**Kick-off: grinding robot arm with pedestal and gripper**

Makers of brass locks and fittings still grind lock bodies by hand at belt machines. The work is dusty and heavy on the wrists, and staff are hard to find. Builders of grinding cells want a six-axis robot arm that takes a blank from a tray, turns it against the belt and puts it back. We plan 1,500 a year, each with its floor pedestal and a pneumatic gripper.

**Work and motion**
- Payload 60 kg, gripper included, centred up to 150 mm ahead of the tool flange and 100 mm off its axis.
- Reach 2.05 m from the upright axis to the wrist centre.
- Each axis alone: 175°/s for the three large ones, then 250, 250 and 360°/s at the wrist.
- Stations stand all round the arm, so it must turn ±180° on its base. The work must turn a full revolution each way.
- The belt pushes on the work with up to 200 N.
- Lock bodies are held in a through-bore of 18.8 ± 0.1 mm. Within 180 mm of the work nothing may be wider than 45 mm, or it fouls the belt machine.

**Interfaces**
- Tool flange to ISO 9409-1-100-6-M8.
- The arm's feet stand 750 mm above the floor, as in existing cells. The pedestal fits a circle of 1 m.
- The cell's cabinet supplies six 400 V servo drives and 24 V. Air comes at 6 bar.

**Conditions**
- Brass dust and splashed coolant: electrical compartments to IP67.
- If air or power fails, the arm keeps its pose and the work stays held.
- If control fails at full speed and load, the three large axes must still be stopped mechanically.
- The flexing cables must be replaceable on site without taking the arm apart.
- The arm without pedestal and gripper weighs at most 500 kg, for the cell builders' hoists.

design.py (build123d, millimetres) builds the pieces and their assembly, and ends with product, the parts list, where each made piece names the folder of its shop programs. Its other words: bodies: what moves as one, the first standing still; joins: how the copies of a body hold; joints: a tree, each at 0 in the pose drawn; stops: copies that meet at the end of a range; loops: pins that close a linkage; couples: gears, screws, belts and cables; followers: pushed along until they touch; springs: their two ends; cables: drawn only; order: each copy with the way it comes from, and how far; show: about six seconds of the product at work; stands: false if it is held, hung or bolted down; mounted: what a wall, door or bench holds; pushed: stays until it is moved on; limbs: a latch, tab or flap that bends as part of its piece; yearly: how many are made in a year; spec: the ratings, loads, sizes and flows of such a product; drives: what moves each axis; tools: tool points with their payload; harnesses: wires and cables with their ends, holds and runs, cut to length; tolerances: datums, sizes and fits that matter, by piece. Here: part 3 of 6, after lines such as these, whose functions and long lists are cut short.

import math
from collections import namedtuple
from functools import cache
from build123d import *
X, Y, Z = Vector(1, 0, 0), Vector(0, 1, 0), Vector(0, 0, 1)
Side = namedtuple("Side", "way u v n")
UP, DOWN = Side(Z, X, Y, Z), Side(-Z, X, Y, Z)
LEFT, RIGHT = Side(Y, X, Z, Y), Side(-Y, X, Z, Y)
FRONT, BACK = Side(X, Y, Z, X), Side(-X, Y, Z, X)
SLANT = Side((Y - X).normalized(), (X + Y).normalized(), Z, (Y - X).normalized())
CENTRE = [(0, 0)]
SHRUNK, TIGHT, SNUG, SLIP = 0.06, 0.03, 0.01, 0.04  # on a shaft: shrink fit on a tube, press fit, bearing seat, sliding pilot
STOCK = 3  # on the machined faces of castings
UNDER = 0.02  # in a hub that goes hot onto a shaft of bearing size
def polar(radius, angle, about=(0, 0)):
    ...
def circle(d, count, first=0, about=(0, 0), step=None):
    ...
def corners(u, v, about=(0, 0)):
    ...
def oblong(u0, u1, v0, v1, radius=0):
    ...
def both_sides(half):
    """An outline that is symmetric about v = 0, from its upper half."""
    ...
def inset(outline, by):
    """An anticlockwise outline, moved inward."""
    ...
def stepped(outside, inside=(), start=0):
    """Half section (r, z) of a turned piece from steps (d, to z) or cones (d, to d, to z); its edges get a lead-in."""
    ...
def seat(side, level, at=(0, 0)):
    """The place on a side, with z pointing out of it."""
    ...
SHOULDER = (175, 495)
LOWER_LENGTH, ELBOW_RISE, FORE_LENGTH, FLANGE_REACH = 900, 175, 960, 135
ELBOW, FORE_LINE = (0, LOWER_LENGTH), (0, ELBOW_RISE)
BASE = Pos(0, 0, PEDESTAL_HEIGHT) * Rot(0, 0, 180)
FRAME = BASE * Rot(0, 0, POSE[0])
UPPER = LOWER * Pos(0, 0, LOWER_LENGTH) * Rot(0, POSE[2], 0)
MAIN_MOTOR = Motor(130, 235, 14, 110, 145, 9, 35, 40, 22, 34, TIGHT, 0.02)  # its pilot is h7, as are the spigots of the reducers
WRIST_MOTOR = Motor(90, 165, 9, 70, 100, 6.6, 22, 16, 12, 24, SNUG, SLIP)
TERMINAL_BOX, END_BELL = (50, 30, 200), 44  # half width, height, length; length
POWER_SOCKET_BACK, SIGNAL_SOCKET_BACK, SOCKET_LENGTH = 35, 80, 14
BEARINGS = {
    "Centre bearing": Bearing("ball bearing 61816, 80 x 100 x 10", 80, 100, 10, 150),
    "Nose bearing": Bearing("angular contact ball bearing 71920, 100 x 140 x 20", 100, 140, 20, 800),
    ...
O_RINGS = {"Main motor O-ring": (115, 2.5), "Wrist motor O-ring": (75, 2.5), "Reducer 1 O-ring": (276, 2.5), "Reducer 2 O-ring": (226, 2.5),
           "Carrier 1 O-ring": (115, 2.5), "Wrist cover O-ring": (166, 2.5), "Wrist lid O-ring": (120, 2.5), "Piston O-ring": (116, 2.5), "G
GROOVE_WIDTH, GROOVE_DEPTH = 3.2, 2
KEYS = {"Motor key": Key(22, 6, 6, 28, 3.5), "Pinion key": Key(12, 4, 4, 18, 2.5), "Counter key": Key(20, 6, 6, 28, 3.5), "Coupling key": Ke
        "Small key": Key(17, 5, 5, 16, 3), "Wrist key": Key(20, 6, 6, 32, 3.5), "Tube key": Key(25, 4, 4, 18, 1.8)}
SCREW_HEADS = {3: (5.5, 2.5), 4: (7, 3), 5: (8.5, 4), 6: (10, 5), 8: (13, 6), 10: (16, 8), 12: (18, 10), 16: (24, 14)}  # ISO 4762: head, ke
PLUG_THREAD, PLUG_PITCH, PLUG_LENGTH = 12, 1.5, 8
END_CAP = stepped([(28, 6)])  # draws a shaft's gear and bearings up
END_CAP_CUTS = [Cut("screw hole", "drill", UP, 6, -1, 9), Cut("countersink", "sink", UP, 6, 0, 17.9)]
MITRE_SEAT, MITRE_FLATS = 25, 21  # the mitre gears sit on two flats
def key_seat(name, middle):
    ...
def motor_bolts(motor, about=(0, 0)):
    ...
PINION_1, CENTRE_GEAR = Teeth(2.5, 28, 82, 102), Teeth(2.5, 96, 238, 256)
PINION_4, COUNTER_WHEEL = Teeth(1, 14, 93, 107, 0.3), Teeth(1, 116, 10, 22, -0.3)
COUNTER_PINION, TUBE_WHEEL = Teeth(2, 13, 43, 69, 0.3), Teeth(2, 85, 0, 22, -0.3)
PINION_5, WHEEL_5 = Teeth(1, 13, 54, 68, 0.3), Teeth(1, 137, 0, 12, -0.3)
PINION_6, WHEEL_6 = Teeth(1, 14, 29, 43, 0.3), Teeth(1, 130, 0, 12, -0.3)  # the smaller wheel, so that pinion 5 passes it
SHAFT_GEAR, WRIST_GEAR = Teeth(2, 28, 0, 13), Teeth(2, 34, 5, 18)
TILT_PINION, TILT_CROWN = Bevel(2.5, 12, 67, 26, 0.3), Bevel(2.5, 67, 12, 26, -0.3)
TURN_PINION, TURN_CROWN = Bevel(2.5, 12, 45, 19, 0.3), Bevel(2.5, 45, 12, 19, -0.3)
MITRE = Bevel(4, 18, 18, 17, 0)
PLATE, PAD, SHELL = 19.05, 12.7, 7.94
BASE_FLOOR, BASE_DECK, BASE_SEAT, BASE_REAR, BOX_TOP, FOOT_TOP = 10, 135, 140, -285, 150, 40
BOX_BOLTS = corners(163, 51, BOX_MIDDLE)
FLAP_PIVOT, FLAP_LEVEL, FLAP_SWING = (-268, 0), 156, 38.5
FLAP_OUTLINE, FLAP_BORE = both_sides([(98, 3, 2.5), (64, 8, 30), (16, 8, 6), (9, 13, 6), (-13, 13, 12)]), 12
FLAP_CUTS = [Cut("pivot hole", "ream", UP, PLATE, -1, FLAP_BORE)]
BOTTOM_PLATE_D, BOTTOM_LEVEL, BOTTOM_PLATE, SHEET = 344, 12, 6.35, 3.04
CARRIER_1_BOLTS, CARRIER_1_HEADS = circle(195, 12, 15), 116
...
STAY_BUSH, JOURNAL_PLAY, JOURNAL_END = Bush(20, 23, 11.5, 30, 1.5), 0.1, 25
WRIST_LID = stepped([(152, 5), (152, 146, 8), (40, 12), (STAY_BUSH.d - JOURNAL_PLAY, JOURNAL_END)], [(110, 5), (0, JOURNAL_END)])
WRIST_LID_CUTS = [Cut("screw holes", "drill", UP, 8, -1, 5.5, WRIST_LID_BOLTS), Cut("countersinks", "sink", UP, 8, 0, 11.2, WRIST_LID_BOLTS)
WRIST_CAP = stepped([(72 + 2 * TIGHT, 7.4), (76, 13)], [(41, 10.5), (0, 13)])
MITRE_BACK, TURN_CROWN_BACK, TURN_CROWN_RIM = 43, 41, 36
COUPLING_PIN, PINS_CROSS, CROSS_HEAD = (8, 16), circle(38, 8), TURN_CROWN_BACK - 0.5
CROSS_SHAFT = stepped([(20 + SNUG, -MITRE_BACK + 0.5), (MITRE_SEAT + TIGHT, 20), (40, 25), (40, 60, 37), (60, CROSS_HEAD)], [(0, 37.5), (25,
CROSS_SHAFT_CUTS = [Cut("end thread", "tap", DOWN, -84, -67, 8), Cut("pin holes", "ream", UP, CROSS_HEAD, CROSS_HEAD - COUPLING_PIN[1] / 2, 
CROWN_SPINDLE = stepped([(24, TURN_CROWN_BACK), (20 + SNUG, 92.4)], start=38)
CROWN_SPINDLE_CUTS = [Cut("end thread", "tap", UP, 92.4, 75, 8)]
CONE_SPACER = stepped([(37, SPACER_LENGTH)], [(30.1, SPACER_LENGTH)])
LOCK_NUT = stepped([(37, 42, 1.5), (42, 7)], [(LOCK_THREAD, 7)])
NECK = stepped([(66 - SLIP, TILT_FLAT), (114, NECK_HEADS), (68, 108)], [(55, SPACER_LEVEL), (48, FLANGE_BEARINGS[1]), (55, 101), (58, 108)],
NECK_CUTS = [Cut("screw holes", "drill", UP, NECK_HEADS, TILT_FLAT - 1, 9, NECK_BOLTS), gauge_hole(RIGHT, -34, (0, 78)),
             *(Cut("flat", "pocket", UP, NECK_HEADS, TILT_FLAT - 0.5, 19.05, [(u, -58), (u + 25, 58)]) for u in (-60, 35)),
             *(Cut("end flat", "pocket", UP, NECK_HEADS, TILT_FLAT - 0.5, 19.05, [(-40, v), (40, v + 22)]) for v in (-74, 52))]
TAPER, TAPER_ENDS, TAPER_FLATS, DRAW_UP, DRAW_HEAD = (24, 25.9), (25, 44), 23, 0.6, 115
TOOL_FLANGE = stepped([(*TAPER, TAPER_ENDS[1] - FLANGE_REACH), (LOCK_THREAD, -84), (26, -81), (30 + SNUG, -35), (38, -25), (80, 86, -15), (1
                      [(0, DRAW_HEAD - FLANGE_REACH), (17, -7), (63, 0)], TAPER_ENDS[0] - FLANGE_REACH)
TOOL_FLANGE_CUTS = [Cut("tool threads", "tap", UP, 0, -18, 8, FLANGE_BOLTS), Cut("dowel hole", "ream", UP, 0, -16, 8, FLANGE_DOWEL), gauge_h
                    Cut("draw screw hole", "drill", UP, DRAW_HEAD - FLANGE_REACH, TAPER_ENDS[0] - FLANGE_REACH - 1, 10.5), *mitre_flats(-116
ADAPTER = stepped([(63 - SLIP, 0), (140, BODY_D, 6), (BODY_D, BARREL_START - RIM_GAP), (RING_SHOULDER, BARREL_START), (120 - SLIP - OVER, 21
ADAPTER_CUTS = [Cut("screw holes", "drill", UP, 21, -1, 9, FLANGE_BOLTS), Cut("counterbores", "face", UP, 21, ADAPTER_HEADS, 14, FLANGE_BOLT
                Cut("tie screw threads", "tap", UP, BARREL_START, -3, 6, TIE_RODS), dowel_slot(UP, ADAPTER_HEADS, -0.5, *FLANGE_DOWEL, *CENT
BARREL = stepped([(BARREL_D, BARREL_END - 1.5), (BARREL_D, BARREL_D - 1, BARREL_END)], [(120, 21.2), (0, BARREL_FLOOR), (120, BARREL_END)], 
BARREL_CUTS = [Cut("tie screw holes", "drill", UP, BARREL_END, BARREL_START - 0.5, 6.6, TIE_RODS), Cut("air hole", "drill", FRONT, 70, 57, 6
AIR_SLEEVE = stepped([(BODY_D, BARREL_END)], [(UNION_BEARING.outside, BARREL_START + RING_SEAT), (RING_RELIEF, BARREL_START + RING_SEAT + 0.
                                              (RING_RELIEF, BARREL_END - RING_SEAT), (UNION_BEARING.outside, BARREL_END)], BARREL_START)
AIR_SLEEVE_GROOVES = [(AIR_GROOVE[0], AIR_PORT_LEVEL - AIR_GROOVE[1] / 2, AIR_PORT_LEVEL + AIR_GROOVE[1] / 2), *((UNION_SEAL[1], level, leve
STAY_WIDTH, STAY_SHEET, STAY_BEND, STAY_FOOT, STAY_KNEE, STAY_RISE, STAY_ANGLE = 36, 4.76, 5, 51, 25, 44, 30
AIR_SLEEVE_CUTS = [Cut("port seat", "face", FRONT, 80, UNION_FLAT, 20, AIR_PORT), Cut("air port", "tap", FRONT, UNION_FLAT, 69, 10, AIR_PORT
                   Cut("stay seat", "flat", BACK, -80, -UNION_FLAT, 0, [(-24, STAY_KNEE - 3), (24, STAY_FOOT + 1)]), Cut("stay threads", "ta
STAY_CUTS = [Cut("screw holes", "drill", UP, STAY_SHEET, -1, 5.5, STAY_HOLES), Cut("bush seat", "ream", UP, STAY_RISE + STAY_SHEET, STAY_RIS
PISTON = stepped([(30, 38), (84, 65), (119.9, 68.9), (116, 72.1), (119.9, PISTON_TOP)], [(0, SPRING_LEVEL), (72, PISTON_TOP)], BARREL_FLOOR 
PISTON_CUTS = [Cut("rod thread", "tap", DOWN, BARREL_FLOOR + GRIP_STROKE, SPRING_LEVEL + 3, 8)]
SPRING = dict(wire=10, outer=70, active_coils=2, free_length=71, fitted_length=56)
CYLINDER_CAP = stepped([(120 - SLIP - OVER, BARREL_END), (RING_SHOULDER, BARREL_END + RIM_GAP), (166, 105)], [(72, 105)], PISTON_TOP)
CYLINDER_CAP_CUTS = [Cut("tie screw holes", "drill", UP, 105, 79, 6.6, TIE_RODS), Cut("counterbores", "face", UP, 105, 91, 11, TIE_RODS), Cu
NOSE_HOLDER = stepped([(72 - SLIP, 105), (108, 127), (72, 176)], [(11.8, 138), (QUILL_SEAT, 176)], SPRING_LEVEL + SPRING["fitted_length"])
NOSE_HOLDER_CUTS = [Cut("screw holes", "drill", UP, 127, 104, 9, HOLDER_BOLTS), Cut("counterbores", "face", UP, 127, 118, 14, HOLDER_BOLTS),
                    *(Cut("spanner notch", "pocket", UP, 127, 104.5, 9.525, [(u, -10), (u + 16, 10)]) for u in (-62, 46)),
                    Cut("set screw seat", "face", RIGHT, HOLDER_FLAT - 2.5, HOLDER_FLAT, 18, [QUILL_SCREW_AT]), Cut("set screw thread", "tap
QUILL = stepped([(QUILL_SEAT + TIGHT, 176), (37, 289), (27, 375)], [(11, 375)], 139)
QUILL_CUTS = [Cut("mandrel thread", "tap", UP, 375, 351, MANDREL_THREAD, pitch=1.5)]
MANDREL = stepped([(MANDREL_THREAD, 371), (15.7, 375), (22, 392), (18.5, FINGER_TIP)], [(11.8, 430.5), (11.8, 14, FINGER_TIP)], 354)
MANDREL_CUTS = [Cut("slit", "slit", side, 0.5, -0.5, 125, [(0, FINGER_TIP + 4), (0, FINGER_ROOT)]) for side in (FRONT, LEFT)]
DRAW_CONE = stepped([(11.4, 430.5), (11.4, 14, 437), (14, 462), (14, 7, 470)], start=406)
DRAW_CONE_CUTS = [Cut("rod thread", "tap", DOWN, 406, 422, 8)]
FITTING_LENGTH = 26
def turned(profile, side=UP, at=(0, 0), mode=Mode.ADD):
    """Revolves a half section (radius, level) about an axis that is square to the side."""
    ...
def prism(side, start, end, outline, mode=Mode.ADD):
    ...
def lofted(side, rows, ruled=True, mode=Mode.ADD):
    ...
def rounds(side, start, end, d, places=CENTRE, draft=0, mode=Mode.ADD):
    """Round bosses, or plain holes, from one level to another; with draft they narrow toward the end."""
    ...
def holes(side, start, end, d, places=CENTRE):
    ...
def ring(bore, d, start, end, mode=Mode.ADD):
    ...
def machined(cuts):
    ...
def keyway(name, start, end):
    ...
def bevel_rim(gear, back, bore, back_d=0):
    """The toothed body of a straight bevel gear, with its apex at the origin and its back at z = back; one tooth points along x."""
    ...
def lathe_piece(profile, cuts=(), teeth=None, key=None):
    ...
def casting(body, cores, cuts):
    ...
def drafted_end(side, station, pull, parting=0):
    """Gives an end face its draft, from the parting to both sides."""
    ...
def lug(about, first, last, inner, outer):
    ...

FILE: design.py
def make_bottom_plate():
    with BuildPart() as piece:
        rounds(UP, 0, BOTTOM_PLATE, BOTTOM_PLATE_D)
        holes(UP, 0, BOTTOM_PLATE, DRAIN, PLATE_DRAINS)
        machined(BOTTOM_PLATE_CUTS)
    return piece.part


@cache
def base_cover_body():
    with BuildPart() as body:
        lofted(FRONT, [(-COVER_DEPTH - STOCK, inset(BOX_OUTLINE, 2.5)), (STOCK, BOX_OUTLINE)])
    return body.part


@cache
def base_cover_cores():
    with BuildPart() as core:
        lofted(FRONT, [(9 - COVER_DEPTH, inset(COVER_ROOM, 2.5)), (STOCK, COVER_ROOM)])
        lofted(FRONT, [(-COVER_DEPTH - 20, inset(PANEL_WINDOW, 0.6)), (10 - COVER_DEPTH, PANEL_WINDOW)])
        lofted(FRONT, [(STOCK, BOX_WINDOW), (STOCK + 25, inset(BOX_WINDOW, 2))])
    return [core.part]


def make_base_cover():
    return casting(base_cover_body(), base_cover_cores(), BASE_COVER_CUTS)


def make_base_gasket():
    with BuildPart() as piece:
        prism(UP, 0, GASKET, BOX_OUTLINE)
        prism(UP, 0, GASKET, BOX_WINDOW, Mode.SUBTRACT)
        holes(UP, 0, GASKET, 9, BOX_BOLTS)
    return piece.part

def make_connector_plate():
    (u, v), (half_u, half_v) = POWER_INLET, POWER_INSERT
    with BuildPart() as piece:
        prism(UP, 0, SHEET, PANEL_OUTLINE)
        prism(UP, 0, SHEET, inset(oblong(u - half_u, u + half_u, v - half_v, v + half_v, 4), -0.5), Mode.SUBTRACT)
        holes(UP, 0, SHEET, 5.5, PANEL_BOLTS)
        holes(UP, 0, SHEET, 20.4, [SIGNAL_INLET])
        holes(UP, 0, SHEET, 16.4, [AIR_INLET])
        holes(UP, 0, SHEET, 9, [(BRAKE_BOARD_AT[0] + a, BRAKE_BOARD_AT[1] + b) for a, b in BUTTONS])
        machined(PANEL_CUTS)
    return piece.part


def bare_board(size):
    with BuildPart() as piece:
        prism(UP, 0, BOARD, oblong(-size[0] / 2, size[0] / 2, -size[1] / 2, size[1] / 2))
        holes(UP, 0, BOARD, BOARD_HOLE, board_holes(size))
    return piece.part


def make_brake_board():
    return bare_board(BRAKE_BOARD)


def make_measuring_board():
    return bare_board(MEASURING_BOARD)


def make_tie_post():
    top, heel = polar(POST_HEIGHT + 1, 90 + POST_LEAN), POST_SHEET * math.tan(math.radians(45 - POST_LEAN / 2))
    upright = Side(*(axis.rotate(Axis.Y, -POST_LEAN) for axis in FRONT))
    with BuildPart() as piece:
        prism(LEFT, -100, 100, [(0, 0, POST_BEND + POST_SHEET), (TIE_FOOT, 0), (TIE_FOOT, POST_SHEET), (heel, POST_SHEET, POST_BEND), polar(POST_SHEET, POST_LEAN, top), top])
        prism(upright, -1, 2 * TIE_FOOT, POST_OUTLINE, Mode.INTERSECT)
        for window in TIE_WINDOWS:
            prism(upright, -1, POST_SHEET + 1, window, Mode.SUBTRACT)
        holes(UP, 0, POST_SHEET, 5.5, TIE_BOLTS)
    return piece.part


def make_stop_flap():
    with BuildPart() as piece:
        prism(UP, 0, PLATE, FLAP_OUTLINE)
        machined(FLAP_CUTS)
    return piece.part


def make_cable_tube():
    return lathe_piece(CABLE_TUBE)


# ================================================================ Frame
def neck_section(rear, front, right, left):
    return [(rear + 6, right, 20), (front - 8, right, 20), (front, 0), (front - 8, left, 20), (rear + 6, left, 20), (rear, 0)]


@cache
def frame_body():
    x, z = FRAME_CLAMP_AT
    with BuildPart() as body:
        turned(TURNTABLE)
        turned(MOTOR_1_BOSS, UP, MOTOR_1_AT)
        lofted(UP, [(level, neck_section(*sizes)) for level, *sizes in NECK_ROWS])
        turned(DRUM, LEFT, SHOULDER)
        lofted(LEFT, TOP_PAD_ROWS)
        turned([(0, STOP_PIN_LEVEL - 4), (27, STOP_PIN_LEVEL - 2), (29, 312), (0, 312)], UP, STOP_PIN_AT)
        front, rear = (lug(SHOULDER, *angles, *SHOULDER_LUG_RADII) for angles in SHOULDER_LUGS)
        lofted(LEFT, [(SHOULDER_LUG_LEVEL, front), (0, inset(front, -3))])
        lofted(LEFT, [(SHOULDER_LUG_LEVEL, rear), (-72, inset(rear, -2)), (-30, lug(SHOULDER, *SHOULDER_LUGS[1], SHOULDER_LUG_RADII[0], 164))])  # runs out beside the cables' way
        lofted(LEFT, [(FRAME_CLAMP_LEVEL - STOCK, oblong(x - 13, x + 13, z - 51, z + 51, 6)), (-140, oblong(x - 15, x + 15, z - 53, z + 53, 6))])
        prism(FRONT, -66, -41, [(-46, 315), (46, 315), (44, DECK_LEVEL + 2), (0, DECK_LEVEL + 3.5), (-44, DECK_LEVEL + 2)])
    return body.part


@cache
def frame_cores():
    with BuildPart() as table:
        turned(TURNTABLE_ROOM)
        turned(PINION_ROOM, UP, MOTOR_1_AT)
        rounds(LEFT, -170, -129, 46, [PLUG_POCKET], mode=Mode.SUBTRACT)
    with BuildPart() as drum:
        turned(DRUM_ROOM, LEFT, SHOULDER)
    with BuildPart() as neck:
        lofted(UP, [(level + rise, inset(neck_section(*sizes), 10)) for (level, *sizes), rise in zip(NECK_ROWS, (10, 4, -2, -8))])
        prism(LEFT, -100, MOTOR_2_LEVEL - 2, oblong(0, 320, 240, 430), Mode.SUBTRACT)
        turned(inset(TURNTABLE, -1)[1:-1] + [(0, 328), (0, 184)], mode=Mode.SUBTRACT)
        prism(FRONT, 225, 300, NECK_SLOT)
        prism(LEFT, 70, 150, NECK_WINDOW)
    return [table.part, drum.part, neck.part]


def make_frame():
    return casting(frame_body(), frame_cores(), FRAME_CUTS + FRAME_HOLES)


def make_stop_pin():
    return lathe_piece(STOP_PIN, STOP_PIN_CUTS)


def make_axis_1_pinion():
    return lathe_piece(PINION_1_BLANK, PINION_1_CUTS, PINION_1)


# ================================================================ Lower arm
def arm_section(half, outer, crease, inner):
    flat, shoulder = ARM_FLAT * half / 110, inner - (inner - ARM_PARTING) * 0.3
    front = [(flat, outer, 12), (half - 0.03 * (ARM_PARTING - crease), crease, 8), (half, ARM_PARTING), (half - 0.03 * (shoulder - ARM_PARTING), shoulder, 6), (half - 24, inner, 12)]
    return front + [(-p[0], *p[1:]) for p in reversed(front)]


def arm_room(half, outer, crease, inner):
    front = [(ARM_FLAT * half / 110 - 3, outer + ARM_WALL, 8), (half - ARM_WALL, crease + 6, 8), (half - ARM_WALL, inner - 24, 8), (half - 28, inner - ARM_WALL, 8)]
    return front + [(-p[0], *p[1:]) for p in reversed(front)]


def hub_outline(level, radius, into):
    end = level - math.copysign(radius, into)
    return [(-radius, end, radius), (radius, end, radius), (radius, level + into), (-radius, level + into)]


@cache
def lower_arm_body():
    y, z = DAMPER_AT
    with BuildPart() as body:
        lofted(UP, [(level, arm_section(*sizes)) for level, *sizes in ARM_ROWS], ruled=False)
        drafted_end(DOWN, ARM_ROWS[0][0] + 0.5, Y, ARM_PARTING)
        drafted_end(UP, ARM_ROWS[-1][0] - 0.5, Y, ARM_PARTING)
        for level, radius, root, face, into in ARM_HUBS:
            lofted(LEFT, [(face, hub_outline(level, radius - 6, into)), (face + 4, hub_outline(level, radius - 2, into)), (root, hub_outline(level, radius, into))])
        turned(ARM_FLANGE_2, LEFT)
        turned(ARM_FLANGE_3, LEFT, ELBOW)
        for level, face in ARM_CLAMPS:
            lofted(LEFT, [(face - STOCK, oblong(-51, 51, level - 12, level + 12, 8)), (face + 12, oblong(-52, 52, level - 14, level + 14, 8))])
        for across, level, face in ARM_BOSSES:
            rounds(LEFT, face + 24, face, 27, [(across, level)], 4)
        for stop in STOPS.values():
            root = [(stop.root + rise * HORN_FILLET, -flare * HORN_FILLET) for rise, flare in ((-1.5, 1), (0.1, 1), (0.4, 0.35), (1.1, 0))]
            lofted(LEFT, [(level, inset(horn_outline(stop, level), by)) for level, by in (*root, (stop.level + stop.block[1] / 2, 0))])
        lofted(FRONT, [(86, oblong(y - 40, y + 40, z - 42, z + 42, 6)), (DAMPER_LEVEL + 5, oblong(y - 39, y + 39, z - 39, z + 39, 6))])
        drafted_end(FRONT, DAMPER_LEVEL + 4, Y, ARM_PARTING)
    return body.part


@cache
def lower_arm_cores():
    with BuildPart() as core:
        lofted(UP, [(level, arm_room(*sizes)) for level, *sizes in ARM_ROWS], ruled=False)
        prism(UP, ARM_ROWS[0][0] + ARM_WALL, ARM_ROWS[-1][0] - ARM_WALL + 2, oblong(-150, 150, -350, -100), Mode.INTERSECT)
        for level, radius, root, face, into in ARM_HUBS:
            prism(LEFT, face + ARM_WALL, root, hub_outline(level, radius - ARM_WALL - 2, into))
        rounds(LEFT, -150, ARM_HEADS_2 - 2, 216, mode=Mode.SUBTRACT)
        rounds(LEFT, -195, ARM_HEADS_3 - 2, 180, [ELBOW], mode=Mode.SUBTRACT)
        for stop in STOPS.values():
            low, high = sorted(polar(along, stop.angle, stop.about)[1] for along in stop.reach)
            prism(FRONT, -150, 150, [(stop.root, low - 20), (stop.root, high + 20), (stop.root - HORN_RIB, high, 8), (stop.root - HORN_RIB, low, 8)], Mode.SUBTRACT)
        prism(LEFT, -335, -245, ARM_SLOT)
        for (level, wide, high), (_, _, _, face, _) in zip(ARM_OVALS, ARM_HUBS):
            with BuildSketch(Plane(seat(RIGHT, face + 25, (0, level)))):
                Ellipse(wide, high)
            extrude(amount=70)
    return [core.part]


def make_lower_arm():
    return casting(lower_arm_body(), lower_arm_cores(), LOWER_ARM_CUTS + LOWER_ARM_HOLES)


def make_cable_strap():
    width, height, length = CLAMP_BLOCK
    half = [(CLAMP_FOOT, 0), (CLAMP_FOOT, STRAP), (width / 2 + STRAP, STRAP, BEND), (width / 2 + STRAP, height + STRAP, BEND + STRAP)]
    inner = [(width / 2, height, BEND), (width / 2, 0, BEND + STRAP)]
    with BuildPart() as piece:
        prism(LEFT, -length / 2, length / 2, half + [(-p[0], *p[1:]) for p in half[::-1] + inner[::-1]] + inner)
        holes(UP, 0, STRAP, 6.6, [(-CLAMP_SPAN, 0), (CLAMP_SPAN, 0)])
        holes(UP, height, height + STRAP, CLAMP_STUD, CENTRE)
    return piece.part


def make_clamp_insert():
    width, height, length = CLAMP_BLOCK
    with BuildPart() as piece:
        prism(UP, 0, length, oblong(-width / 2, width / 2, 0, height + SQUEEZE, BEND))
        rounds(LEFT, height, height + 3, CLAMP_STUD - 0.2, [(0, length / 2)])
        for across, d in CLAMP_BORES.values():
            holes(UP, 0, length, d, [(across, height / 2)])
            prism(UP, 0, length, oblong(across - SLIT / 2, across + SLIT / 2, 0, height / 2), Mode.SUBTRACT)
    return piece.part


# ================================================================ Arm housing
def beyond_slant(level):
    prism(SLANT, level, 400, oblong(-400, 400, 0, 400), Mode.SUBTRACT)


def on_slant(outline):
    return [(SLANT_MIDDLE[0] + u, SLANT_MIDDLE[1] + v, radius) for u, v, radius in outline]


@cache
def arm_housing_body():
    y, z = GROMMET_AT
    with BuildPart() as body:
        lofted(FRONT, [(station, housing_section(bottom, top)) for station, bottom, top in HOUSING_ROWS])
        beyond_slant(SLANT_LEVEL - 3)
        prism(SLANT, SLANT_LEVEL - 18, SLANT_LEVEL + STOCK, on_slant(LID_OUTLINE))
        prism(FRONT, 71, CASE_REAR + STOCK, CASE_OUTLINE)
        turned(ELBOW_DRUM, LEFT)
        prism(LEFT, 0, MOTOR_3_LEVEL + STOCK, [(*corner, 14) for corner in corners(MOTOR_3_PAD, MOTOR_3_PAD)])
        rounds(LEFT, 0, MOTOR_3_LEVEL + STOCK, MOTOR_3_LAND)
        lofted(FRONT, [(40, oblong(y - 42, y + 42, z - 42, z + 60, 14)), (CHIN_LEVEL + STOCK, oblong(y - 37, y + 37, z - 37, z + 37, 14))])
        rounds(LEFT, HOUSING_RIGHT + 2, HOUSING_RIGHT - 5, 26, HOUSING_BOSSES, 10)
        for outline in ELBOW_LUGS:
            lofted(LEFT, [(ELBOW_LUG_LEVEL, outline), (HOUSING_RIGHT + 12, inset(outline, -1.3))])
        lofted(LEFT, [(CASE_3_LEVEL + 4, ELBOW_LUG_WEB), (-96, inset(ELBOW_LUG_WEB, -1))])
        prism(LEFT, CASE_3_LEVEL + 4, HOUSING_RIGHT + 12, oblong(20, 87, 70, 164, 8))
        prism(LEFT, CASE_BOLTS[-1][0], y + 20 + HOUSING_WALL, DUCT_WEB)
    return body.part


@cache
def arm_housing_cores():
    y, _ = GROMMET_AT
    with BuildPart() as room:
        rows = [(station + HOUSING_WALL * (k < 2), inset(housing_section(bottom, top), HOUSING_WALL)) for k, (station, bottom, top) in enumerate(HOUSING_ROWS)]
        lofted(FRONT, [*rows[:-1], (CASE_REAR + 40, rows[-1][1])])
        beyond_slant(SLANT_LEVEL - 3 - HOUSING_WALL)
        holes(SLANT, LID_BOSS_LEVEL, SLANT_LEVEL, 16, LID_THREADS)
        prism(SLANT, SLANT_LEVEL - 30, SLANT_LEVEL + 35, on_slant(inset(LID_OUTLINE, 19)))
        rounds(FRONT, 52, CASE_REAR + 40, 26, CASE_BOLTS + CASE_DOWELS, mode=Mode.SUBTRACT)
        holes(LEFT, HOUSING_RIGHT, HOUSING_RIGHT + 20, 18, HOUSING_BOSSES)  # keeps the equipment threads blind
        turned([(0, -150), (114, -150), (114, -112, 8), (91, -80, 8), (88, -4, 8), (0, -4)], LEFT, mode=Mode.SUBTRACT)
        prism(LEFT, y - 20, y + 20, DUCT)
        prism(FRONT, 20, 50, [(*corner, 6) for corner in corners(48, 38, WRIST_MOTORS_AT[0])])
    with BuildPart() as elbow:
        turned(ELBOW_ROOM, LEFT)
        prism(LEFT, y - 20 - HOUSING_WALL, y + 20 + HOUSING_WALL, inset(DUCT[::-1], -HOUSING_WALL), Mode.SUBTRACT)
        holes(FRONT, THREAD_BOSS[1], CASE_REAR, THREAD_BOSS[0], CASE_BOLTS[-1:])
    return [room.part, elbow.part]


def make_arm_housing():
    return casting(arm_housing_body(), arm_housing_cores(), ARM_HOUSING_CUTS + ARM_HOUSING_HOLES)


@cache
def motor_cover_body():
    (_, mouth), middle, (top, crown) = LID_ROWS
    with BuildPart() as body:
        lofted(UP, LID_ROWS)
        fillet(body.faces().sort_by(Axis.Z)[-1].edges(), 6)
        lofted(UP, [(-STOCK, LID_OUTLINE), (LID_FLANGE, inset(LID_OUTLINE, 0.5))])
        lofted(UP, [(-STOCK, inset(mouth, LID_WALL)), (middle[0] - 1, inset(middle[1], LID_WALL + 0.3)), (top - LID_WALL - 1, inset(crown, LID_WALL))], mode=Mode.SUBTRACT)
    return body.part


def make_motor_cover():
    return casting(motor_cover_body(), [], MOTOR_COVER_CUTS)


def make_cover_gasket():
    with BuildPart() as piece:
        prism(UP, 0, GASKET, LID_OUTLINE)
        prism(UP, 0, GASKET, inset(LID_OUTLINE, 19), Mode.SUBTRACT)
        holes(UP, 0, GASKET, 6.6, LID_BOLTS)
    return piece.part


def slit_grommet(d, bores):
    """A rubber plug, slit from each bore to the rim so that it goes on after the plugs have passed. It grips the cables and dams the potting."""
    with BuildPart() as piece:
        rounds(UP, 0, GROMMET_LENGTH, d)
        for (u, v), bore in bores:
            holes(UP, 0, GROMMET_LENGTH, bore, [(u, v)])
            with Locations(Location((u, v), math.degrees(math.atan2(v, u)))):
                Box(d / 2, SLIT, GROMMET_LENGTH, align=(Align.MIN, Align.CENTER, Align.MIN), mode=Mode.SUBTRACT)
    return piece.part


def make_grommet():
    return slit_grommet(SLEEVE_BORE + 1, GROMMET_BORES.values())


def make_base_grommet():
    return slit_grommet(GLAND_D + 1, GLAND_BORES.values())


def make_potting(d, bores):
    """Sealing compound on a grommet, poured on the harness bench with the gland lying flat. The sleeves are opened there, so that it closes round each wire."""
    with BuildPart() as piece:
        rounds(UP, 0, POTTING, d)
        for at, bore in bores.values():
            holes(UP, 0, POTTING, bore + 2, [at])
    return piece.part


def make_gland_sleeve():
    return lathe_piece(GLAND_SLEEVE, GLAND_SLEEVE_CUTS)


def make_elbow_plate():
    with BuildPart() as piece:
        prism(UP, 0, SHEET, ELBOW_PLATE_OUTLINE)
        holes(UP, 0, SHEET, 5.5, corners(ELBOW_PLATE_SPAN, ELBOW_PLATE_SPAN))
    return piece.part


def make_deck_grommet():
    with BuildPart() as piece:
        ring(DECK_BORE, DECK_HOLE + 2.5, 0, GROMMET_LENGTH)  # the hole is left as cored
    return piece.part


@cache
def gear_case_body():
    rear, front = CASE_REAR - STOCK, CASE_FRONT + STOCK
    with BuildPart() as body:
        lofted(FRONT, [(rear, inset(CASE_OUTLINE, 1.5)), (front, CASE_OUTLINE)])
        lofted(FRONT, [(CASE_WALL, inset(CASE_ROOM, 2)), (front, CASE_ROOM)], mode=Mode.SUBTRACT)
        rounds(FRONT, CASE_WALL, BRIDGE_LEVEL + STOCK, 24, BRIDGE_BOLTS + BRIDGE_DOWELS, 2)
        rounds(FRONT, CASE_WALL, 113, 50, [FORE_LINE], 5)
        rounds(FRONT, CASE_WALL, CASE_WALL + 3.5, 15, WRIST_MOTOR_BOLTS, 10)
    return body.part


def make_gear_case():
    return casting(gear_case_body(), [], GEAR_CASE_CUTS)


def make_bearing_bridge():
    with BuildPart() as piece:
        prism(UP, 0, BRIDGE, BRIDGE_OUTLINE)
        machined(BRIDGE_CUTS)
    return piece.part


@cache
def nose_body():
    with BuildPart(mode=Mode.PRIVATE) as room:
        lofted(FRONT, [(station, inset(CASE_OUTLINE, by)) for station, by in ((CASE_FRONT - STOCK, 4), (205, 5), (226, 24))])
        lofted(FRONT, [(CASE_FRONT - STOCK, NOSE_SECTION), (230, inset(NOSE_SECTION, 2))], mode=Mode.INTERSECT)
    with BuildPart() as body:
        lofted(FRONT, [(station, inset(CASE_OUTLINE, by)) for station, by in NOSE_ROWS])
        turned(NOSE_CONE, FRONT, FORE_LINE)
        rounds(FRONT, 230, 247, 58, [COUNTER_AT], 8)
        rounds(FRONT, 210, BRACKET_LEVEL + STOCK, 25, BRACKET_BOLTS, 2)
        add(room.part, mode=Mode.SUBTRACT)
    return body.part


@cache
def nose_cores():
    with BuildPart() as core:
        turned(NOSE_ROOM, FRONT, FORE_LINE)
    return [core.part]


def make_housing_nose():
    return casting(nose_body(), nose_cores(), NOSE_CUTS + NOSE_HOLES)


def make_valve_bracket():
    with BuildPart() as piece:
        prism(UP, 0, BRACKET, BRACKET_OUTLINE)
        holes(UP, 0, BRACKET, 9, BRACKET_BOLTS)
        machined(BRACKET_CUTS)
    return piece.part


# ================================================================ Gearing of axes 4 to 6
def make_axis_4_pinion():
    return lathe_piece(PINION_4_BLANK, CENTRE_HOLE + PINION_CUTS, PINION_4)


def make_axis_5_pinion():
    return lathe_piece(PINION_5_BLANK, CENTRE_HOLE + PINION_CUTS, PINION_5)


def make_axis_6_pinion():
    return lathe_piece(PINION_6_BLANK, PINION_CUTS, PINION_6)

def make_countershaft():
    return lathe_piece(COUNTERSHAFT, COUNTERSHAFT_CUTS, COUNTER_PINION)


def make_counter_wheel():
    return lathe_piece(COUNTER_WHEEL_BLANK, teeth=COUNTER_WHEEL, key="Counter key")


def make_tube_wheel():
    return lathe_piece(TUBE_WHEEL_BLANK, TUBE_WHEEL_CUTS, TUBE_WHEEL)


def make_forearm_spindle():  # a piece apart from the forearm, which is too long for the lathe
    return lathe_piece(SPINDLE, SPINDLE_CUTS)


def make_axis_5_wheel():
    return lathe_piece(WHEEL_5_BLANK, WHEEL_5_CUTS, WHEEL_5)


def make_axis_6_wheel():
    return lathe_piece(WHEEL_6_BLANK, WHEEL_6_CUTS, WHEEL_6)


def make_outer_coupling():
    return lathe_piece(DRIVER_5, DRIVER_5_CUTS)


def make_inner_coupling():
    return lathe_piece(DRIVER_6, DRIVER_6_CUTS, key="Coupling key")


def shaft_lands(steps):
    """The two ground ends of a drive shaft, each as (r, z) with its lead-in."""
    ((d, rear), (_, front), (_, length)), (depth, lead) = steps, SHAFT_LEAD
    return [(d / 2 - depth, 0), (d / 2, lead), (d / 2, rear)], [(d / 2, front), (d / 2, length - lead), (d / 2 - depth, length)]


def drive_shaft(steps, bore, cuts):
    (_, rear), (stock, front), (_, length) = steps
    first, last = shaft_lands(steps)
    return lathe_piece([(bore / 2, 0), *first, (stock / 2, rear), (stock / 2, front), *last, (bore / 2, length)], cuts)


def make_outer_shaft():
    return drive_shaft(SHAFT_5, SHAFT_5_BORE, SHAFT_5_CUTS)


def make_inner_shaft():
    return drive_shaft(SHAFT_6, 0, SHAFT_6_CUTS)


def make_shaft_retainer():
    with BuildPart() as piece:
        ring(*SHAFT_RETAINER, 0, SHEET)
        machined(SHAFT_RETAINER_CUTS)
    return piece.part


def make_outer_shaft_gear():
    return lathe_piece(GEAR_5_BLANK, teeth=SHAFT_GEAR, key="Tube key")


def make_inner_shaft_gear():
    return lathe_piece(GEAR_6_BLANK, teeth=SHAFT_GEAR, key="Small key")


def make_wrist_gear():
    return lathe_piece(WRIST_GEAR_BLANK, teeth=WRIST_GEAR, key="Wrist key")


# ================================================================ Forearm and wrist
def wrist_section(right, left, high_right, high_left, corner):
    return both_sides([(left, 0), (left - 2, high_left, corner), (right + 2, high_right, corner), (right, 0)])


@cache
def forearm_body():
    with BuildPart() as body:
        turned(FORE_TUBE, FRONT)
        lofted(FRONT, [(station, wrist_section(-wide, wide, high, high, corner)) for station, wide, high, corner in FLARE_ROWS])
        drafted_end(FRONT, FORE_END + 4, Z)
        drafted_end(BACK, FORE_START - 4, Z)
    return body.part


@cache
def forearm_cores():
    with BuildPart() as core:
        turned(FORE_ROOM, FRONT)
        prism(FRONT, GEAR_ROOM_FLOOR + 2, FORE_END + 40, GEAR_ROOM)
    return [core.part]


def make_forearm():
    return casting(forearm_body(), forearm_cores(), FOREARM_CUTS + FOREARM_HOLES)


@cache
def wrist_housing_body():
    with BuildPart(mode=Mode.PRIVATE) as cheek:
        turned(LARGE_CHEEK, LEFT)
        drafted_end(RIGHT, COVER_LEVEL - 4.5, Z)
    with BuildPart() as body:
        lofted(FRONT, [(station, wrist_section(*sizes)) for station, *sizes in WRIST_ROWS])
        for side in (1, -1):
            lofted(FRONT, [(station, [(u, side * (v + rise), *radius) for u, v, *radius in SCOOP]) for station, rise in ((-171, 32), (-146, 0), (10, 0))], mode=Mode.SUBTRACT)
        add(cheek.part)
        turned(SMALL_CHEEK, LEFT)
        for rib in WRIST_RIBS:
            lofted(FRONT, [(station, both_sides([(crest, 0), (crest - 1, half * 0.4), (76, half + 2)])) for station, crest, half in rib])
        lofted(FRONT, [(station, both_sides([(-crest, 0), (1 - crest, half * 0.4), (-92, half + 2)])) for station, crest, half in COVER_RIB])
        drafted_end(BACK, WRIST_REAR - 4, Z)
    return body.part


@cache
def wrist_housing_cores():
    with BuildPart() as fork:
        prism(LEFT, -FORK, FORK, FORK_GAP)
        turned(WRIST_ROOM, LEFT)
        rounds(FRONT, WRIST_REAR - 35, -33, 32, PINION_LINES)
        rounds(FRONT, WRIST_REAR - 35, PINION_SHOULDER - STOCK, BEVEL_BEARING.outside - 2 * STOCK, PINION_LINES)
        turned([(0, -62), (20, -62), (20, -54), (15, -34), (0, -34)], FRONT, PINION_LINES[1])  # round the turn pinion's head
    with BuildPart() as hollow:
        prism(FRONT, WRIST_REAR + 20, -94, oblong(-31, 31, -38, 38, 10))
        for v in (-48, 28):
            prism(FRONT, WRIST_REAR - 35, -150, oblong(-24, 24, v, v + 20, 8))
    return [fork.part, hollow.part]


def make_wrist_housing():
    return casting(wrist_housing_body(), wrist_housing_cores(), WRIST_HOUSING_CUTS + WRIST_HOUSING_HOLES)


def make_bearing_retainer():
    with BuildPart() as piece:
        prism(UP, 0, SHEET, RETAINER_OUTLINE)
        holes(UP, 0, SHEET, RETAINER_HOLE, PINION_LINES)
        holes(UP, 0, SHEET, RETAINER_MIDDLE)
        machined(RETAINER_CUTS)
    return piece.part


def make_pinion_spacer():
    return lathe_piece(PINION_SPACER)


def make_cup_spacer():
    return lathe_piece(CUP_SPACER)


def make_tilt_body():
    return lathe_piece(TILT_BODY, TILT_BODY_CUTS + TILT_BODY_HOLES)


def make_clamp_disc():
    return lathe_piece(TILT_DISC, TILT_DISC_CUTS)


def make_wrist_cover():
    return lathe_piece(WRIST_COVER, WRIST_COVER_CUTS)


def make_wrist_lid():
    return lathe_piece(WRIST_LID, WRIST_LID_CUTS)


def make_wrist_cap():
    return lathe_piece(WRIST_CAP)


def make_cross_shaft():
    return lathe_piece(CROSS_SHAFT, CROSS_SHAFT_CUTS)


def make_crown_spindle():
    return lathe_piece(CROWN_SPINDLE, CROWN_SPINDLE_CUTS)


def make_end_cap():
    return lathe_piece(END_CAP, END_CAP_CUTS)


def make_flange_neck():
    return lathe_piece(NECK, NECK_CUTS)


def make_cone_spacer():
    return lathe_piece(CONE_SPACER)


def make_tool_flange():
    return lathe_piece(TOOL_FLANGE, TOOL_FLANGE_CUTS)


# ================================================================ Gripper
def make_gripper_adapter():
    return lathe_piece(ADAPTER, ADAPTER_CUTS)


def make_gripper_barrel():
    return lathe_piece(BARREL, BARREL_CUTS)


def make_air_sleeve():
    with BuildPart() as piece:
        turned(AIR_SLEEVE)
        for d, start, end in AIR_SLEEVE_GROOVES:
            rounds(UP, start, end, d, mode=Mode.SUBTRACT)
        machined(AIR_SLEEVE_CUTS)
    return piece.part


def stay_outline(eye):
    half = STAY_WIDTH / 2
    return [(-half, -STAY_FOOT, 4), (half, -STAY_FOOT, 4), (half, eye + half, half), (-half, eye + half, half)]


def make_sleeve_stay():
    knee, run, heel = -STAY_KNEE, STAY_RISE / math.tan(math.radians(STAY_ANGLE)), STAY_SHEET * math.tan(math.radians(STAY_ANGLE / 2))
    reach, top, outer = FLANGE_REACH + STAY_WIDTH, STAY_RISE + STAY_SHEET, STAY_BEND + STAY_SHEET
    with BuildPart() as piece:
        prism(FRONT, -STAY_WIDTH, STAY_WIDTH, [(-STAY_FOOT, 0), (knee, 0, outer), (knee + run, STAY_RISE, STAY_BEND), (reach, STAY_RISE), (reach, top),
                                               (knee + run - heel, top, outer), (knee - heel, STAY_SHEET, STAY_BEND), (-STAY_FOOT, STAY_SHEET)])
        prism(UP, -1, top + 1, stay_outline(FLANGE_REACH), Mode.INTERSECT)
        machined(STAY_CUTS)
    return piece.part


def make_piston():
    return lathe_piece(PISTON, PISTON_CUTS)


def make_return_spring():
    with BuildPart() as piece:
        ring(SPRING["outer"] - 2 * SPRING["wire"], SPRING["outer"], 0, SPRING["fitted_length"])
    return piece.part


def make_cylinder_cap():
    return lathe_piece(CYLINDER_CAP, CYLINDER_CAP_CUTS)


def make_quill_holder():
    return lathe_piece(NOSE_HOLDER, NOSE_HOLDER_CUTS)


def make_quill():
    return lathe_piece(QUILL, QUILL_CUTS)


def make_mandrel():
    return lathe_piece(MANDREL, MANDREL_CUTS)


def make_draw_cone():
    return lathe_piece(DRAW_CONE, DRAW_CONE_CUTS)


# ================================================================ Bought parts
def face_groove(name, level):
    bore, cord = O_RINGS[name]
    ring(bore + cord - GROOVE_WIDTH, bore + cord + GROOVE_WIDTH, level, level + GROOVE_DEPTH, Mode.SUBTRACT)


def motor_sockets(motor):
    """The mouths of a motor's power and resolver sockets."""
    if motor is WRIST_MOTOR:
        return [seat(UP, motor.length + 8, (across, -24)) for across in (-14, 14)]
    wide, high, _ = TERMINAL_BOX
    return [seat(BACK, -wide - SOCKET_LENGTH, (-(motor.square + high) / 2, motor.length - back)) for back in (POWER_SOCKET_BACK, SIGNAL_SOCKET_BACK)]


@cache
def make_motor(motor):
    """Servo motor with brake and resolver: the flange face is at z = 0, and the shaft points down."""
    half, notch = motor.square / 2, motor.bolts / 8**0.5 - motor.hole
    cross = [p for a, b in ((1, 1), (-1, 1), (-1, -1), (1, -1)) for p in [(a * half, b * notch, 2), (a * notch, b * notch, 8), (a * notch, b * half, 2)][:: a * b]]
    with BuildPart() as piece:
        prism(UP, 0, motor.flange, oblong(-half, half, -half, half, 10))
        prism(UP, motor.flange, motor.length, cross)
        rounds(UP, -5, 0, motor.pilot - motor.play)
        if motor is WRIST_MOTOR:
            with Locations(*motor_sockets(motor)):
                Box(20, 14, 8, align=(Align.CENTER, Align.CENTER, Align.MAX))
        else:
            wide, high, long = TERMINAL_BOX
            lid = oblong(-wide, wide, motor.length - long, motor.length, 8)
            prism(LEFT, -half - high, -half, lid)
            with Locations(*[(side * half, across * way, motor.length / 2 - 12) for side in (1, -1) for way in (1, -1) for across in (3.5, 10.5, 17.5, 24.5, 31.5)]):
                Box(6, 3, motor.length - 70, mode=Mode.SUBTRACT)
            for side, level, outline in ((LEFT, 7 - half - high, lid), (UP, motor.length - END_BELL, cross)):  # the seams of the box's lid and of the end bell
                prism(side, level, level + 1, outline, Mode.SUBTRACT)
                prism(side, level, level + 1, inset(outline, 1))
            rounds(RIGHT, -half - high, -half - high - 2, 8, corners(wide - 9, long / 2 - 9, (0, motor.length - long / 2)))
            for socket, d in zip(motor_sockets(motor), (23, 12)):
                with Locations(socket):
                    Cylinder(d / 2, SOCKET_LENGTH, align=(Align.CENTER, Align.CENTER, Align.MAX))
        holes(UP, 0, motor.flange, motor.hole, motor_bolts(motor))
        holes(UP, -5, 20, motor.shaft + 0.1)
        holes(UP, 19.9, motor.length - 59.9, motor.square / 2 + 1)
        face_groove("Wrist motor O-ring" if motor is WRIST_MOTOR else "Main motor O-ring", 0)
    return piece.part


@cache
def make_rotor(motor):
    with BuildPart() as piece:
        turned(stepped([(motor.shaft, 20), (motor.square / 2, motor.length - 60)], [(motor.socket + SNUG - motor.tight, motor.depth - motor.reach), (0, motor.length - 60)], -motor.reach))
        keyway("Pinion key" if motor is WRIST_MOTOR else "Motor key", -motor.reach, motor.depth - motor.reach)
    return piece.part


def make_reducer_1_case():
    with BuildPart() as piece:
        turned(CASE_1)
        holes(UP, 160, TABLE_LEVEL, 11, CASE_1_BOLTS)
        face_groove("Reducer 1 O-ring", TABLE_LEVEL - GROOVE_DEPTH)
    return piece.part


def make_reducer_1_carrier():
    with BuildPart() as piece:
        turned(CARRIER_1)
        holes(UP, BASE_SEAT, BASE_SEAT + CARRIER_THREAD, 12, CARRIER_1_BOLTS)
        holes(UP, BASE_SEAT, 236, SUMP_BORE, [SUMP_AT])
        face_groove("Carrier 1 O-ring", BASE_SEAT)
    return piece.part


def make_reducer_case(unit, o_ring):
    with BuildPart() as piece:
        turned(stepped([(unit.spigot - 10, -14), (unit.spigot - SLIP, 0), (unit.d, unit.length)], [(unit.carrier - 9.9, -10), (unit.carrier - 19.9, 30), (unit.carrier + 0.1, unit.length)], -30))
        holes(UP, 0, unit.length, unit.screw + 1, unit.bolts)
        holes(UP, unit.sunk, unit.length, SCREW_HEADS[unit.screw][0] + 2, unit.bolts)
        face_groove(o_ring, 0)
    return piece.part


def make_reducer_carrier(unit):
    with BuildPart() as piece:
        turned(stepped([(unit.carrier - 10, -10.05), (unit.carrier - 20, 30.1), (unit.carrier - SLIP, unit.face)], [(30.1, 40.1), (0, unit.face)], -30))
        holes(UP, unit.face - CARRIER_THREAD, unit.face, unit.carrier_screw, unit.carrier_bolts)
    return piece.part


def make_reducer_input(unit):
    shaft_end = MAIN_MOTOR.reach - unit.motor
    return lathe_piece(stepped([(MAIN_MOTOR.socket + SNUG, shaft_end), (30, 40)], start=shaft_end - MAIN_MOTOR.depth), [key_seat("Motor key", shaft_end - MAIN_MOTOR.depth / 2)])


def make_bevel_pinion(gear):
    """A bevel pinion on its shaft. The shop cuts no bevel teeth, so the three pairs are bought, lapped"""
    back = gear.module * gear.mate / 2 + 3
    with BuildPart() as piece:
        bevel_rim(gear, back, 0)
        journal = BEVEL_BEARING.d
        turned(stepped([(journal, PINION_COLLAR, back + 2), (PINION_COLLAR, -PINION_SHOULDER), (journal + SNUG, -WRIST_REAR - 0.5), (KEYS["Wrist key"].d + SNUG, PINION_END)], start=back - 1))
        with Locations((0, 0, 1 - PINION_SHOULDER)):
            Torus(journal / 2 + 0.9, 1.2, mode=Mode.SUBTRACT)  # rounded relief at the collar
        machined([key_seat("Wrist key", WRIST_GEAR_HUB / 2 - WRIST_REAR), PINION_THREAD])
    return piece.part


def make_tilt_crown():
    face, back = -TILT_SHOULDER - PINION_OFFSET, -TILT_CROWN_BACK - PINION_OFFSET
    with BuildPart() as piece:
        bevel_rim(TILT_CROWN, back, 84)
        holes(UP, 0, back, 112)
        ring(84, 112, face, back)
        holes(UP, face, back, 6.6, TILT_CROWN_BOLTS)
        holes(UP, back - 6.5, back, 11, TILT_CROWN_BOLTS)
    return piece.part

def make_turn_crown():
    back, rim = PINION_OFFSET - TURN_CROWN_BACK, PINION_OFFSET - TURN_CROWN_RIM
    with BuildPart() as piece:
        bevel_rim(TURN_CROWN, rim, 30, 96)
        turned([(0, back), (36, back), (40, rim), (0, rim)], mode=Mode.SUBTRACT)
        turned(stepped([(28, 2), (52, back)], [(20 - UNDER, back)], PINION_OFFSET - 72))
        holes(UP, back, back - COUPLING_PIN[1] / 2, COUPLING_PIN[0], PINS_CROSS)
    return piece.part


def flatted_bore(start, end, first_d, last_d, across=MITRE_FLATS):
    with BuildPart(mode=Mode.PRIVATE) as bore:
        turned([(0, start), (first_d / 2, start), (last_d / 2, end), (0, end)])
        prism(UP, start, end, oblong(-across / 2, across / 2, -last_d, last_d), Mode.INTERSECT)
    return bore.part


def make_mitre_gear():
    with BuildPart() as piece:
        bevel_rim(MITRE, MITRE_BACK - 1, 0, 58)
        turned(stepped([(34, 30), (28, MITRE_BACK)], start=21))
        add(flatted_bore(21, MITRE_BACK, MITRE_SEAT, MITRE_SEAT), mode=Mode.SUBTRACT)
    return piece.part


def make_flange_gear():
    with BuildPart() as piece:
        bevel_rim(MITRE, TAPER_ENDS[1], 0, 52)
        turned(stepped([(26, 36, 20), (36, 30)], start=14))
        add(flatted_bore(TAPER_ENDS[0] - 1, TAPER_ENDS[1], TAPER[0] - (1 + DRAW_UP) / 10, TAPER[1] - DRAW_UP / 10, TAPER_FLATS + SLIP), mode=Mode.SUBTRACT)
        holes(UP, 14, TAPER_ENDS[0], 10)
    return piece.part


def make_lock_nut():
    with BuildPart() as piece:
        turned(LOCK_NUT)
        with PolarLocations(21, 4):
            Box(4, 5, 20, mode=Mode.SUBTRACT)
    return piece.part


@cache
def make_ring(bore, d, width):
    with BuildPart() as piece:
        ring(bore, d, 0, width)
    return piece.part


def make_bearing_ring(name, inner):
    _, d, outside, width, _ = BEARINGS[name]
    back, track = (d if inner else outside) / 2, d / 2 + 0.16 * (outside - d) + (0 if inner else 0.03)
    race = [(track, 0), (track, 0.3 * width), (track - 0.07 * (outside - d), 0.5 * width), (track, 0.7 * width), (track, width)]
    return lathe_piece([(back, 0), *race, (back, width)])


@cache
def make_o_ring(name):
    bore, cord = O_RINGS[name]
    with BuildPart() as piece:
        Torus((bore + cord) / 2, cord / 2)
    return piece.part


@cache
def make_pin(d, length):
    return lathe_piece([(0, 0), (d / 2, 0, -0.1 * d), (d / 2, length, -0.1 * d), (0, length)])


@cache
def make_key(name):
    d, width, height, length, depth = KEYS[name]
    with BuildPart() as piece:
        prism(FRONT, d / 2 - depth, d / 2 - depth + height, oblong(-width / 2, width / 2, -length / 2, length / 2, width / 2))
    return piece.part


def hexagon(start, end, flats, mode=Mode.ADD):
    prism(UP, start, end, circle(flats / math.cos(math.pi / 6), 6), mode)


@cache
def make_screw(standard, d, length):
    head, key = SCREW_HEADS[d]
    with BuildPart() as piece:
        if standard == "ISO10642":
            turned([(0, -length), (d / 2, -length, -0.1 * d), (d / 2, -0.62 * d), (1.12 * d, 0), (0, 0)])
            hexagon(-0.45 * d, 0, 0.62 * d, Mode.SUBTRACT)
        else:
            turned([(0, -length), (d / 2, -length, -min(0.12 * d, 0.6)), (d / 2, 0), (head / 2, 0), (head / 2, d, -0.09 * d), (0, d)])
            hexagon(0.45 * d, d, key, Mode.SUBTRACT)
    return piece.part


@cache
def make_oil_plug():
    with BuildPart() as piece:
        turned(stepped([(PLUG_THREAD, 0), (17, 3)], start=-PLUG_LENGTH))
        hexagon(-3, 3, 6, Mode.SUBTRACT)
    return piece.part


def make_set_screw(d, length):
    with BuildPart() as piece:
        turned(stepped([(d, 0)], start=-length))
        hexagon(-0.6 * d, 0, d / 2, Mode.SUBTRACT)
    return piece.part


def make_breather():
    with BuildPart() as piece:
        turned(stepped([(PLUG_THREAD, 0), (17, 3), (12, 16), (18, 34)], start=-PLUG_LENGTH))
        hexagon(18, 32, 19)
    return piece.part


def make_shoulder_screw():
    with BuildPart() as piece:
        turned(stepped([(10, 0), (FLAP_BORE - SLIP, 20), (18, 29)], start=-15))
        hexagon(24, 29, 6, Mode.SUBTRACT)
    return piece.part


def make_damper():
    foot, top, height = DAMPER
    with BuildPart() as piece:
        lofted(UP, [(level, oblong(-size / 2, size / 2, -size / 2, size / 2, 7)) for level, size in ((0, foot), (height - 6, foot - 2), (height, top))])
        holes(UP, 0, height, 8.5)
        holes(UP, 8, height, 18)
    return piece.part


def make_buffer(long, wide, high):
    with BuildPart() as piece:
        prism(UP, 0, high, oblong(-long / 2, long / 2, -wide / 2, wide / 2, 5))
        turned([(0, 0), (3.3, 0), (3.3, BUFFER_SEAT - 3.42), (6.72, BUFFER_SEAT), (6.72, high), (0, high)], mode=Mode.SUBTRACT)
    return piece.part


def make_tie_mount():
    with BuildPart() as piece:
        turned(stepped([(8, 0), (17, TIE_MOUNT)], start=-7))
        prism(FRONT, -9, 9, oblong(-3, 3, 3, 5.5), Mode.SUBTRACT)
    return piece.part


def make_hose_gland():
    with BuildPart() as piece:
        turned(stepped([(HOSE_GLAND_THREAD, 0), (18, 18), (18, 13, 22)], start=-8))
        hexagon(0, 4, 20)
        holes(UP, -8, 22, CLAMP_BORES["air"][1])
    return piece.part


def make_battery():
    long, wide, high = BATTERY
    with BuildPart() as piece:
        prism(UP, 0, high, oblong(-long / 2, long / 2, -wide / 2, wide / 2, 4))
        prism(UP, 0, 3, oblong(-40, 40, -7, 7, 4))
        holes(UP, 0, 3, 4.5, circle(BATTERY_SPAN, 2))
    return piece.part


def make_power_socket():
    half_u, half_v = POWER_INSERT
    with BuildPart() as piece:
        prism(UP, 0, 4, oblong(-22, 22, -43, 43, 4))
        prism(UP, 4, 28, oblong(-20, 20, -32, 32, 5))
        prism(UP, -16, 0, oblong(-half_u, half_u, -half_v, half_v, 4))
        prism(UP, 14, 28, oblong(-half_u, half_u, -half_v, half_v, 3), Mode.SUBTRACT)
        holes(UP, 0, 4, 4.5, [(u - POWER_INLET[0], v - POWER_INLET[1]) for u, v in INLET_BOLTS])
    return piece.part


def make_bulkhead(thread, mouth):
    with BuildPart() as piece:
        turned(stepped([(thread, 0), (thread + 3, 22)], [(0, 8), (mouth, 22)], -14))
        hexagon(0, 5, thread + 6)
    return piece.part


def make_bulkhead_nut(thread):
    with BuildPart() as piece:
        hexagon(0, 5, thread + 5)
        holes(UP, 0, 5, thread)
    return piece.part


@cache
def make_socket_nut():
    with BuildPart() as piece:
        hexagon(0, 3.2, 7)
        holes(UP, 0, 3.2, 4)
    return piece.part


def make_button_boot():
    return lathe_piece(stepped([(4, -SHEET - 1.5), (8, 10.4, -SHEET), (9.2, 0), (13, 2), (9, 7, 5)], start=-6.7))


def make_valve():
    wide, high, deep = VALVE_BODY
    with BuildPart() as piece:
        prism(UP, 0, deep, oblong(-wide / 2, wide / 2, -high / 2, high / 2, 3))
        prism(UP, 3, deep - 4, oblong(-wide / 2 - 58, wide / 2 + 44, -22, 22, 3))
        prism(UP, 1, deep + 4, oblong(-wide / 2 - 50, -wide / 2 - 12, -28, 28, 4))
        rounds(LEFT, -high / 2 - 20, high / 2 + 20, 14, [(0, deep / 2)])
        rounds(LEFT, -high / 2 - 14, 0, 12, [(u, deep / 2) for u in (-20, 20)])
        rounds(LEFT, -34, 0, 12, [(wide / 2 + 28, deep / 2)])
        holes(UP, 0, deep, 5.5, VALVE_BOLTS)
    return piece.part


def make_hose_fitting(thread, length):
    with BuildPart() as piece:
        turned(stepped([(thread, 0), (14, FITTING_LENGTH)], start=-length))
        hexagon(0, 9, thread + 5)
        holes(UP, -length, FITTING_LENGTH, 6)
    return piece.part


def make_stay_bush():
    d, outside, length, flange_d, flange = STAY_BUSH
    return lathe_piece(stepped([(flange_d, 0), (outside + 2 * TIGHT, length - flange)], [(d, length - flange)], -flange))


# ================================================================ Places
def point(place, x=0, y=0, z=0):
    return [round(c, 4) for c in (place * Pos(x, y, z)).position]


def way(place, x=0, y=0, z=1):
    return [round(c, 8) for c in ((place * Pos(x, y, z)).position - place.position).normalized()]


def meshed(place, gear, mate_place, mate):
    """The place, turned about its axis until a gap faces its mate's tooth."""
    axes = Vector(way(place)), Vector(way(mate_place))
    apart = mate_place.position - place.position
    toward = (apart, -apart) if abs(axes[0].dot(axes[1])) > 0.5 else axes[::-1]
    own, other = (math.degrees(math.atan2(t.dot(Vector(way(p, 0, 1, 0))), t.dot(Vector(way(p, 1, 0, 0))))) for t, p in zip(toward, (place, mate_place)))
    sense = math.copysign(1, axes[0].cross(toward[0]).dot(axes[1].cross(toward[1])))
    return place * Rot(0, 0, (own + (180 - sense * other * mate.count) / gear.count) % (360 / gear.count))


def along_arm(station, at=FORE_LINE):
    return UPPER * seat(FRONT, station, at)


def lifted(place, level):
    return place * Pos(0, 0, level)


FLIPPED = Rot(180, 0, 0)
PANEL = BASE * seat(FRONT, PANEL_LEVEL - SHEET)
BRAKE_BOARD_PLACE, MEASURING_BOARD_PLACE = (BASE * seat(FRONT, BOARD_LEVEL, at) for at in (BRAKE_BOARD_AT, MEASURING_BOARD_AT))
POWER_SOCKET, SIGNAL_SOCKET, AIR_SOCKET = (BASE * seat(BACK, PANEL_LEVEL - SHEET, at) for at in (POWER_INLET, SIGNAL_INLET, AIR_INLET))
FLAP = BASE * seat(UP, FLAP_LEVEL, FLAP_PIVOT)
MOTORS = [FRAME * seat(UP, MOTOR_1_LEVEL, MOTOR_1_AT) * Rot(0, 0, 180), FRAME * seat(LEFT, MOTOR_2_LEVEL, SHOULDER), UPPER * seat(LEFT, MOTOR_3_LEVEL) * Rot(0, 0, 180),
          *(UPPER * seat(BACK, CASE_REAR, at) * Rot(0, 0, turn) for at, turn in zip(WRIST_MOTORS_AT, (270, 180, 270)))]
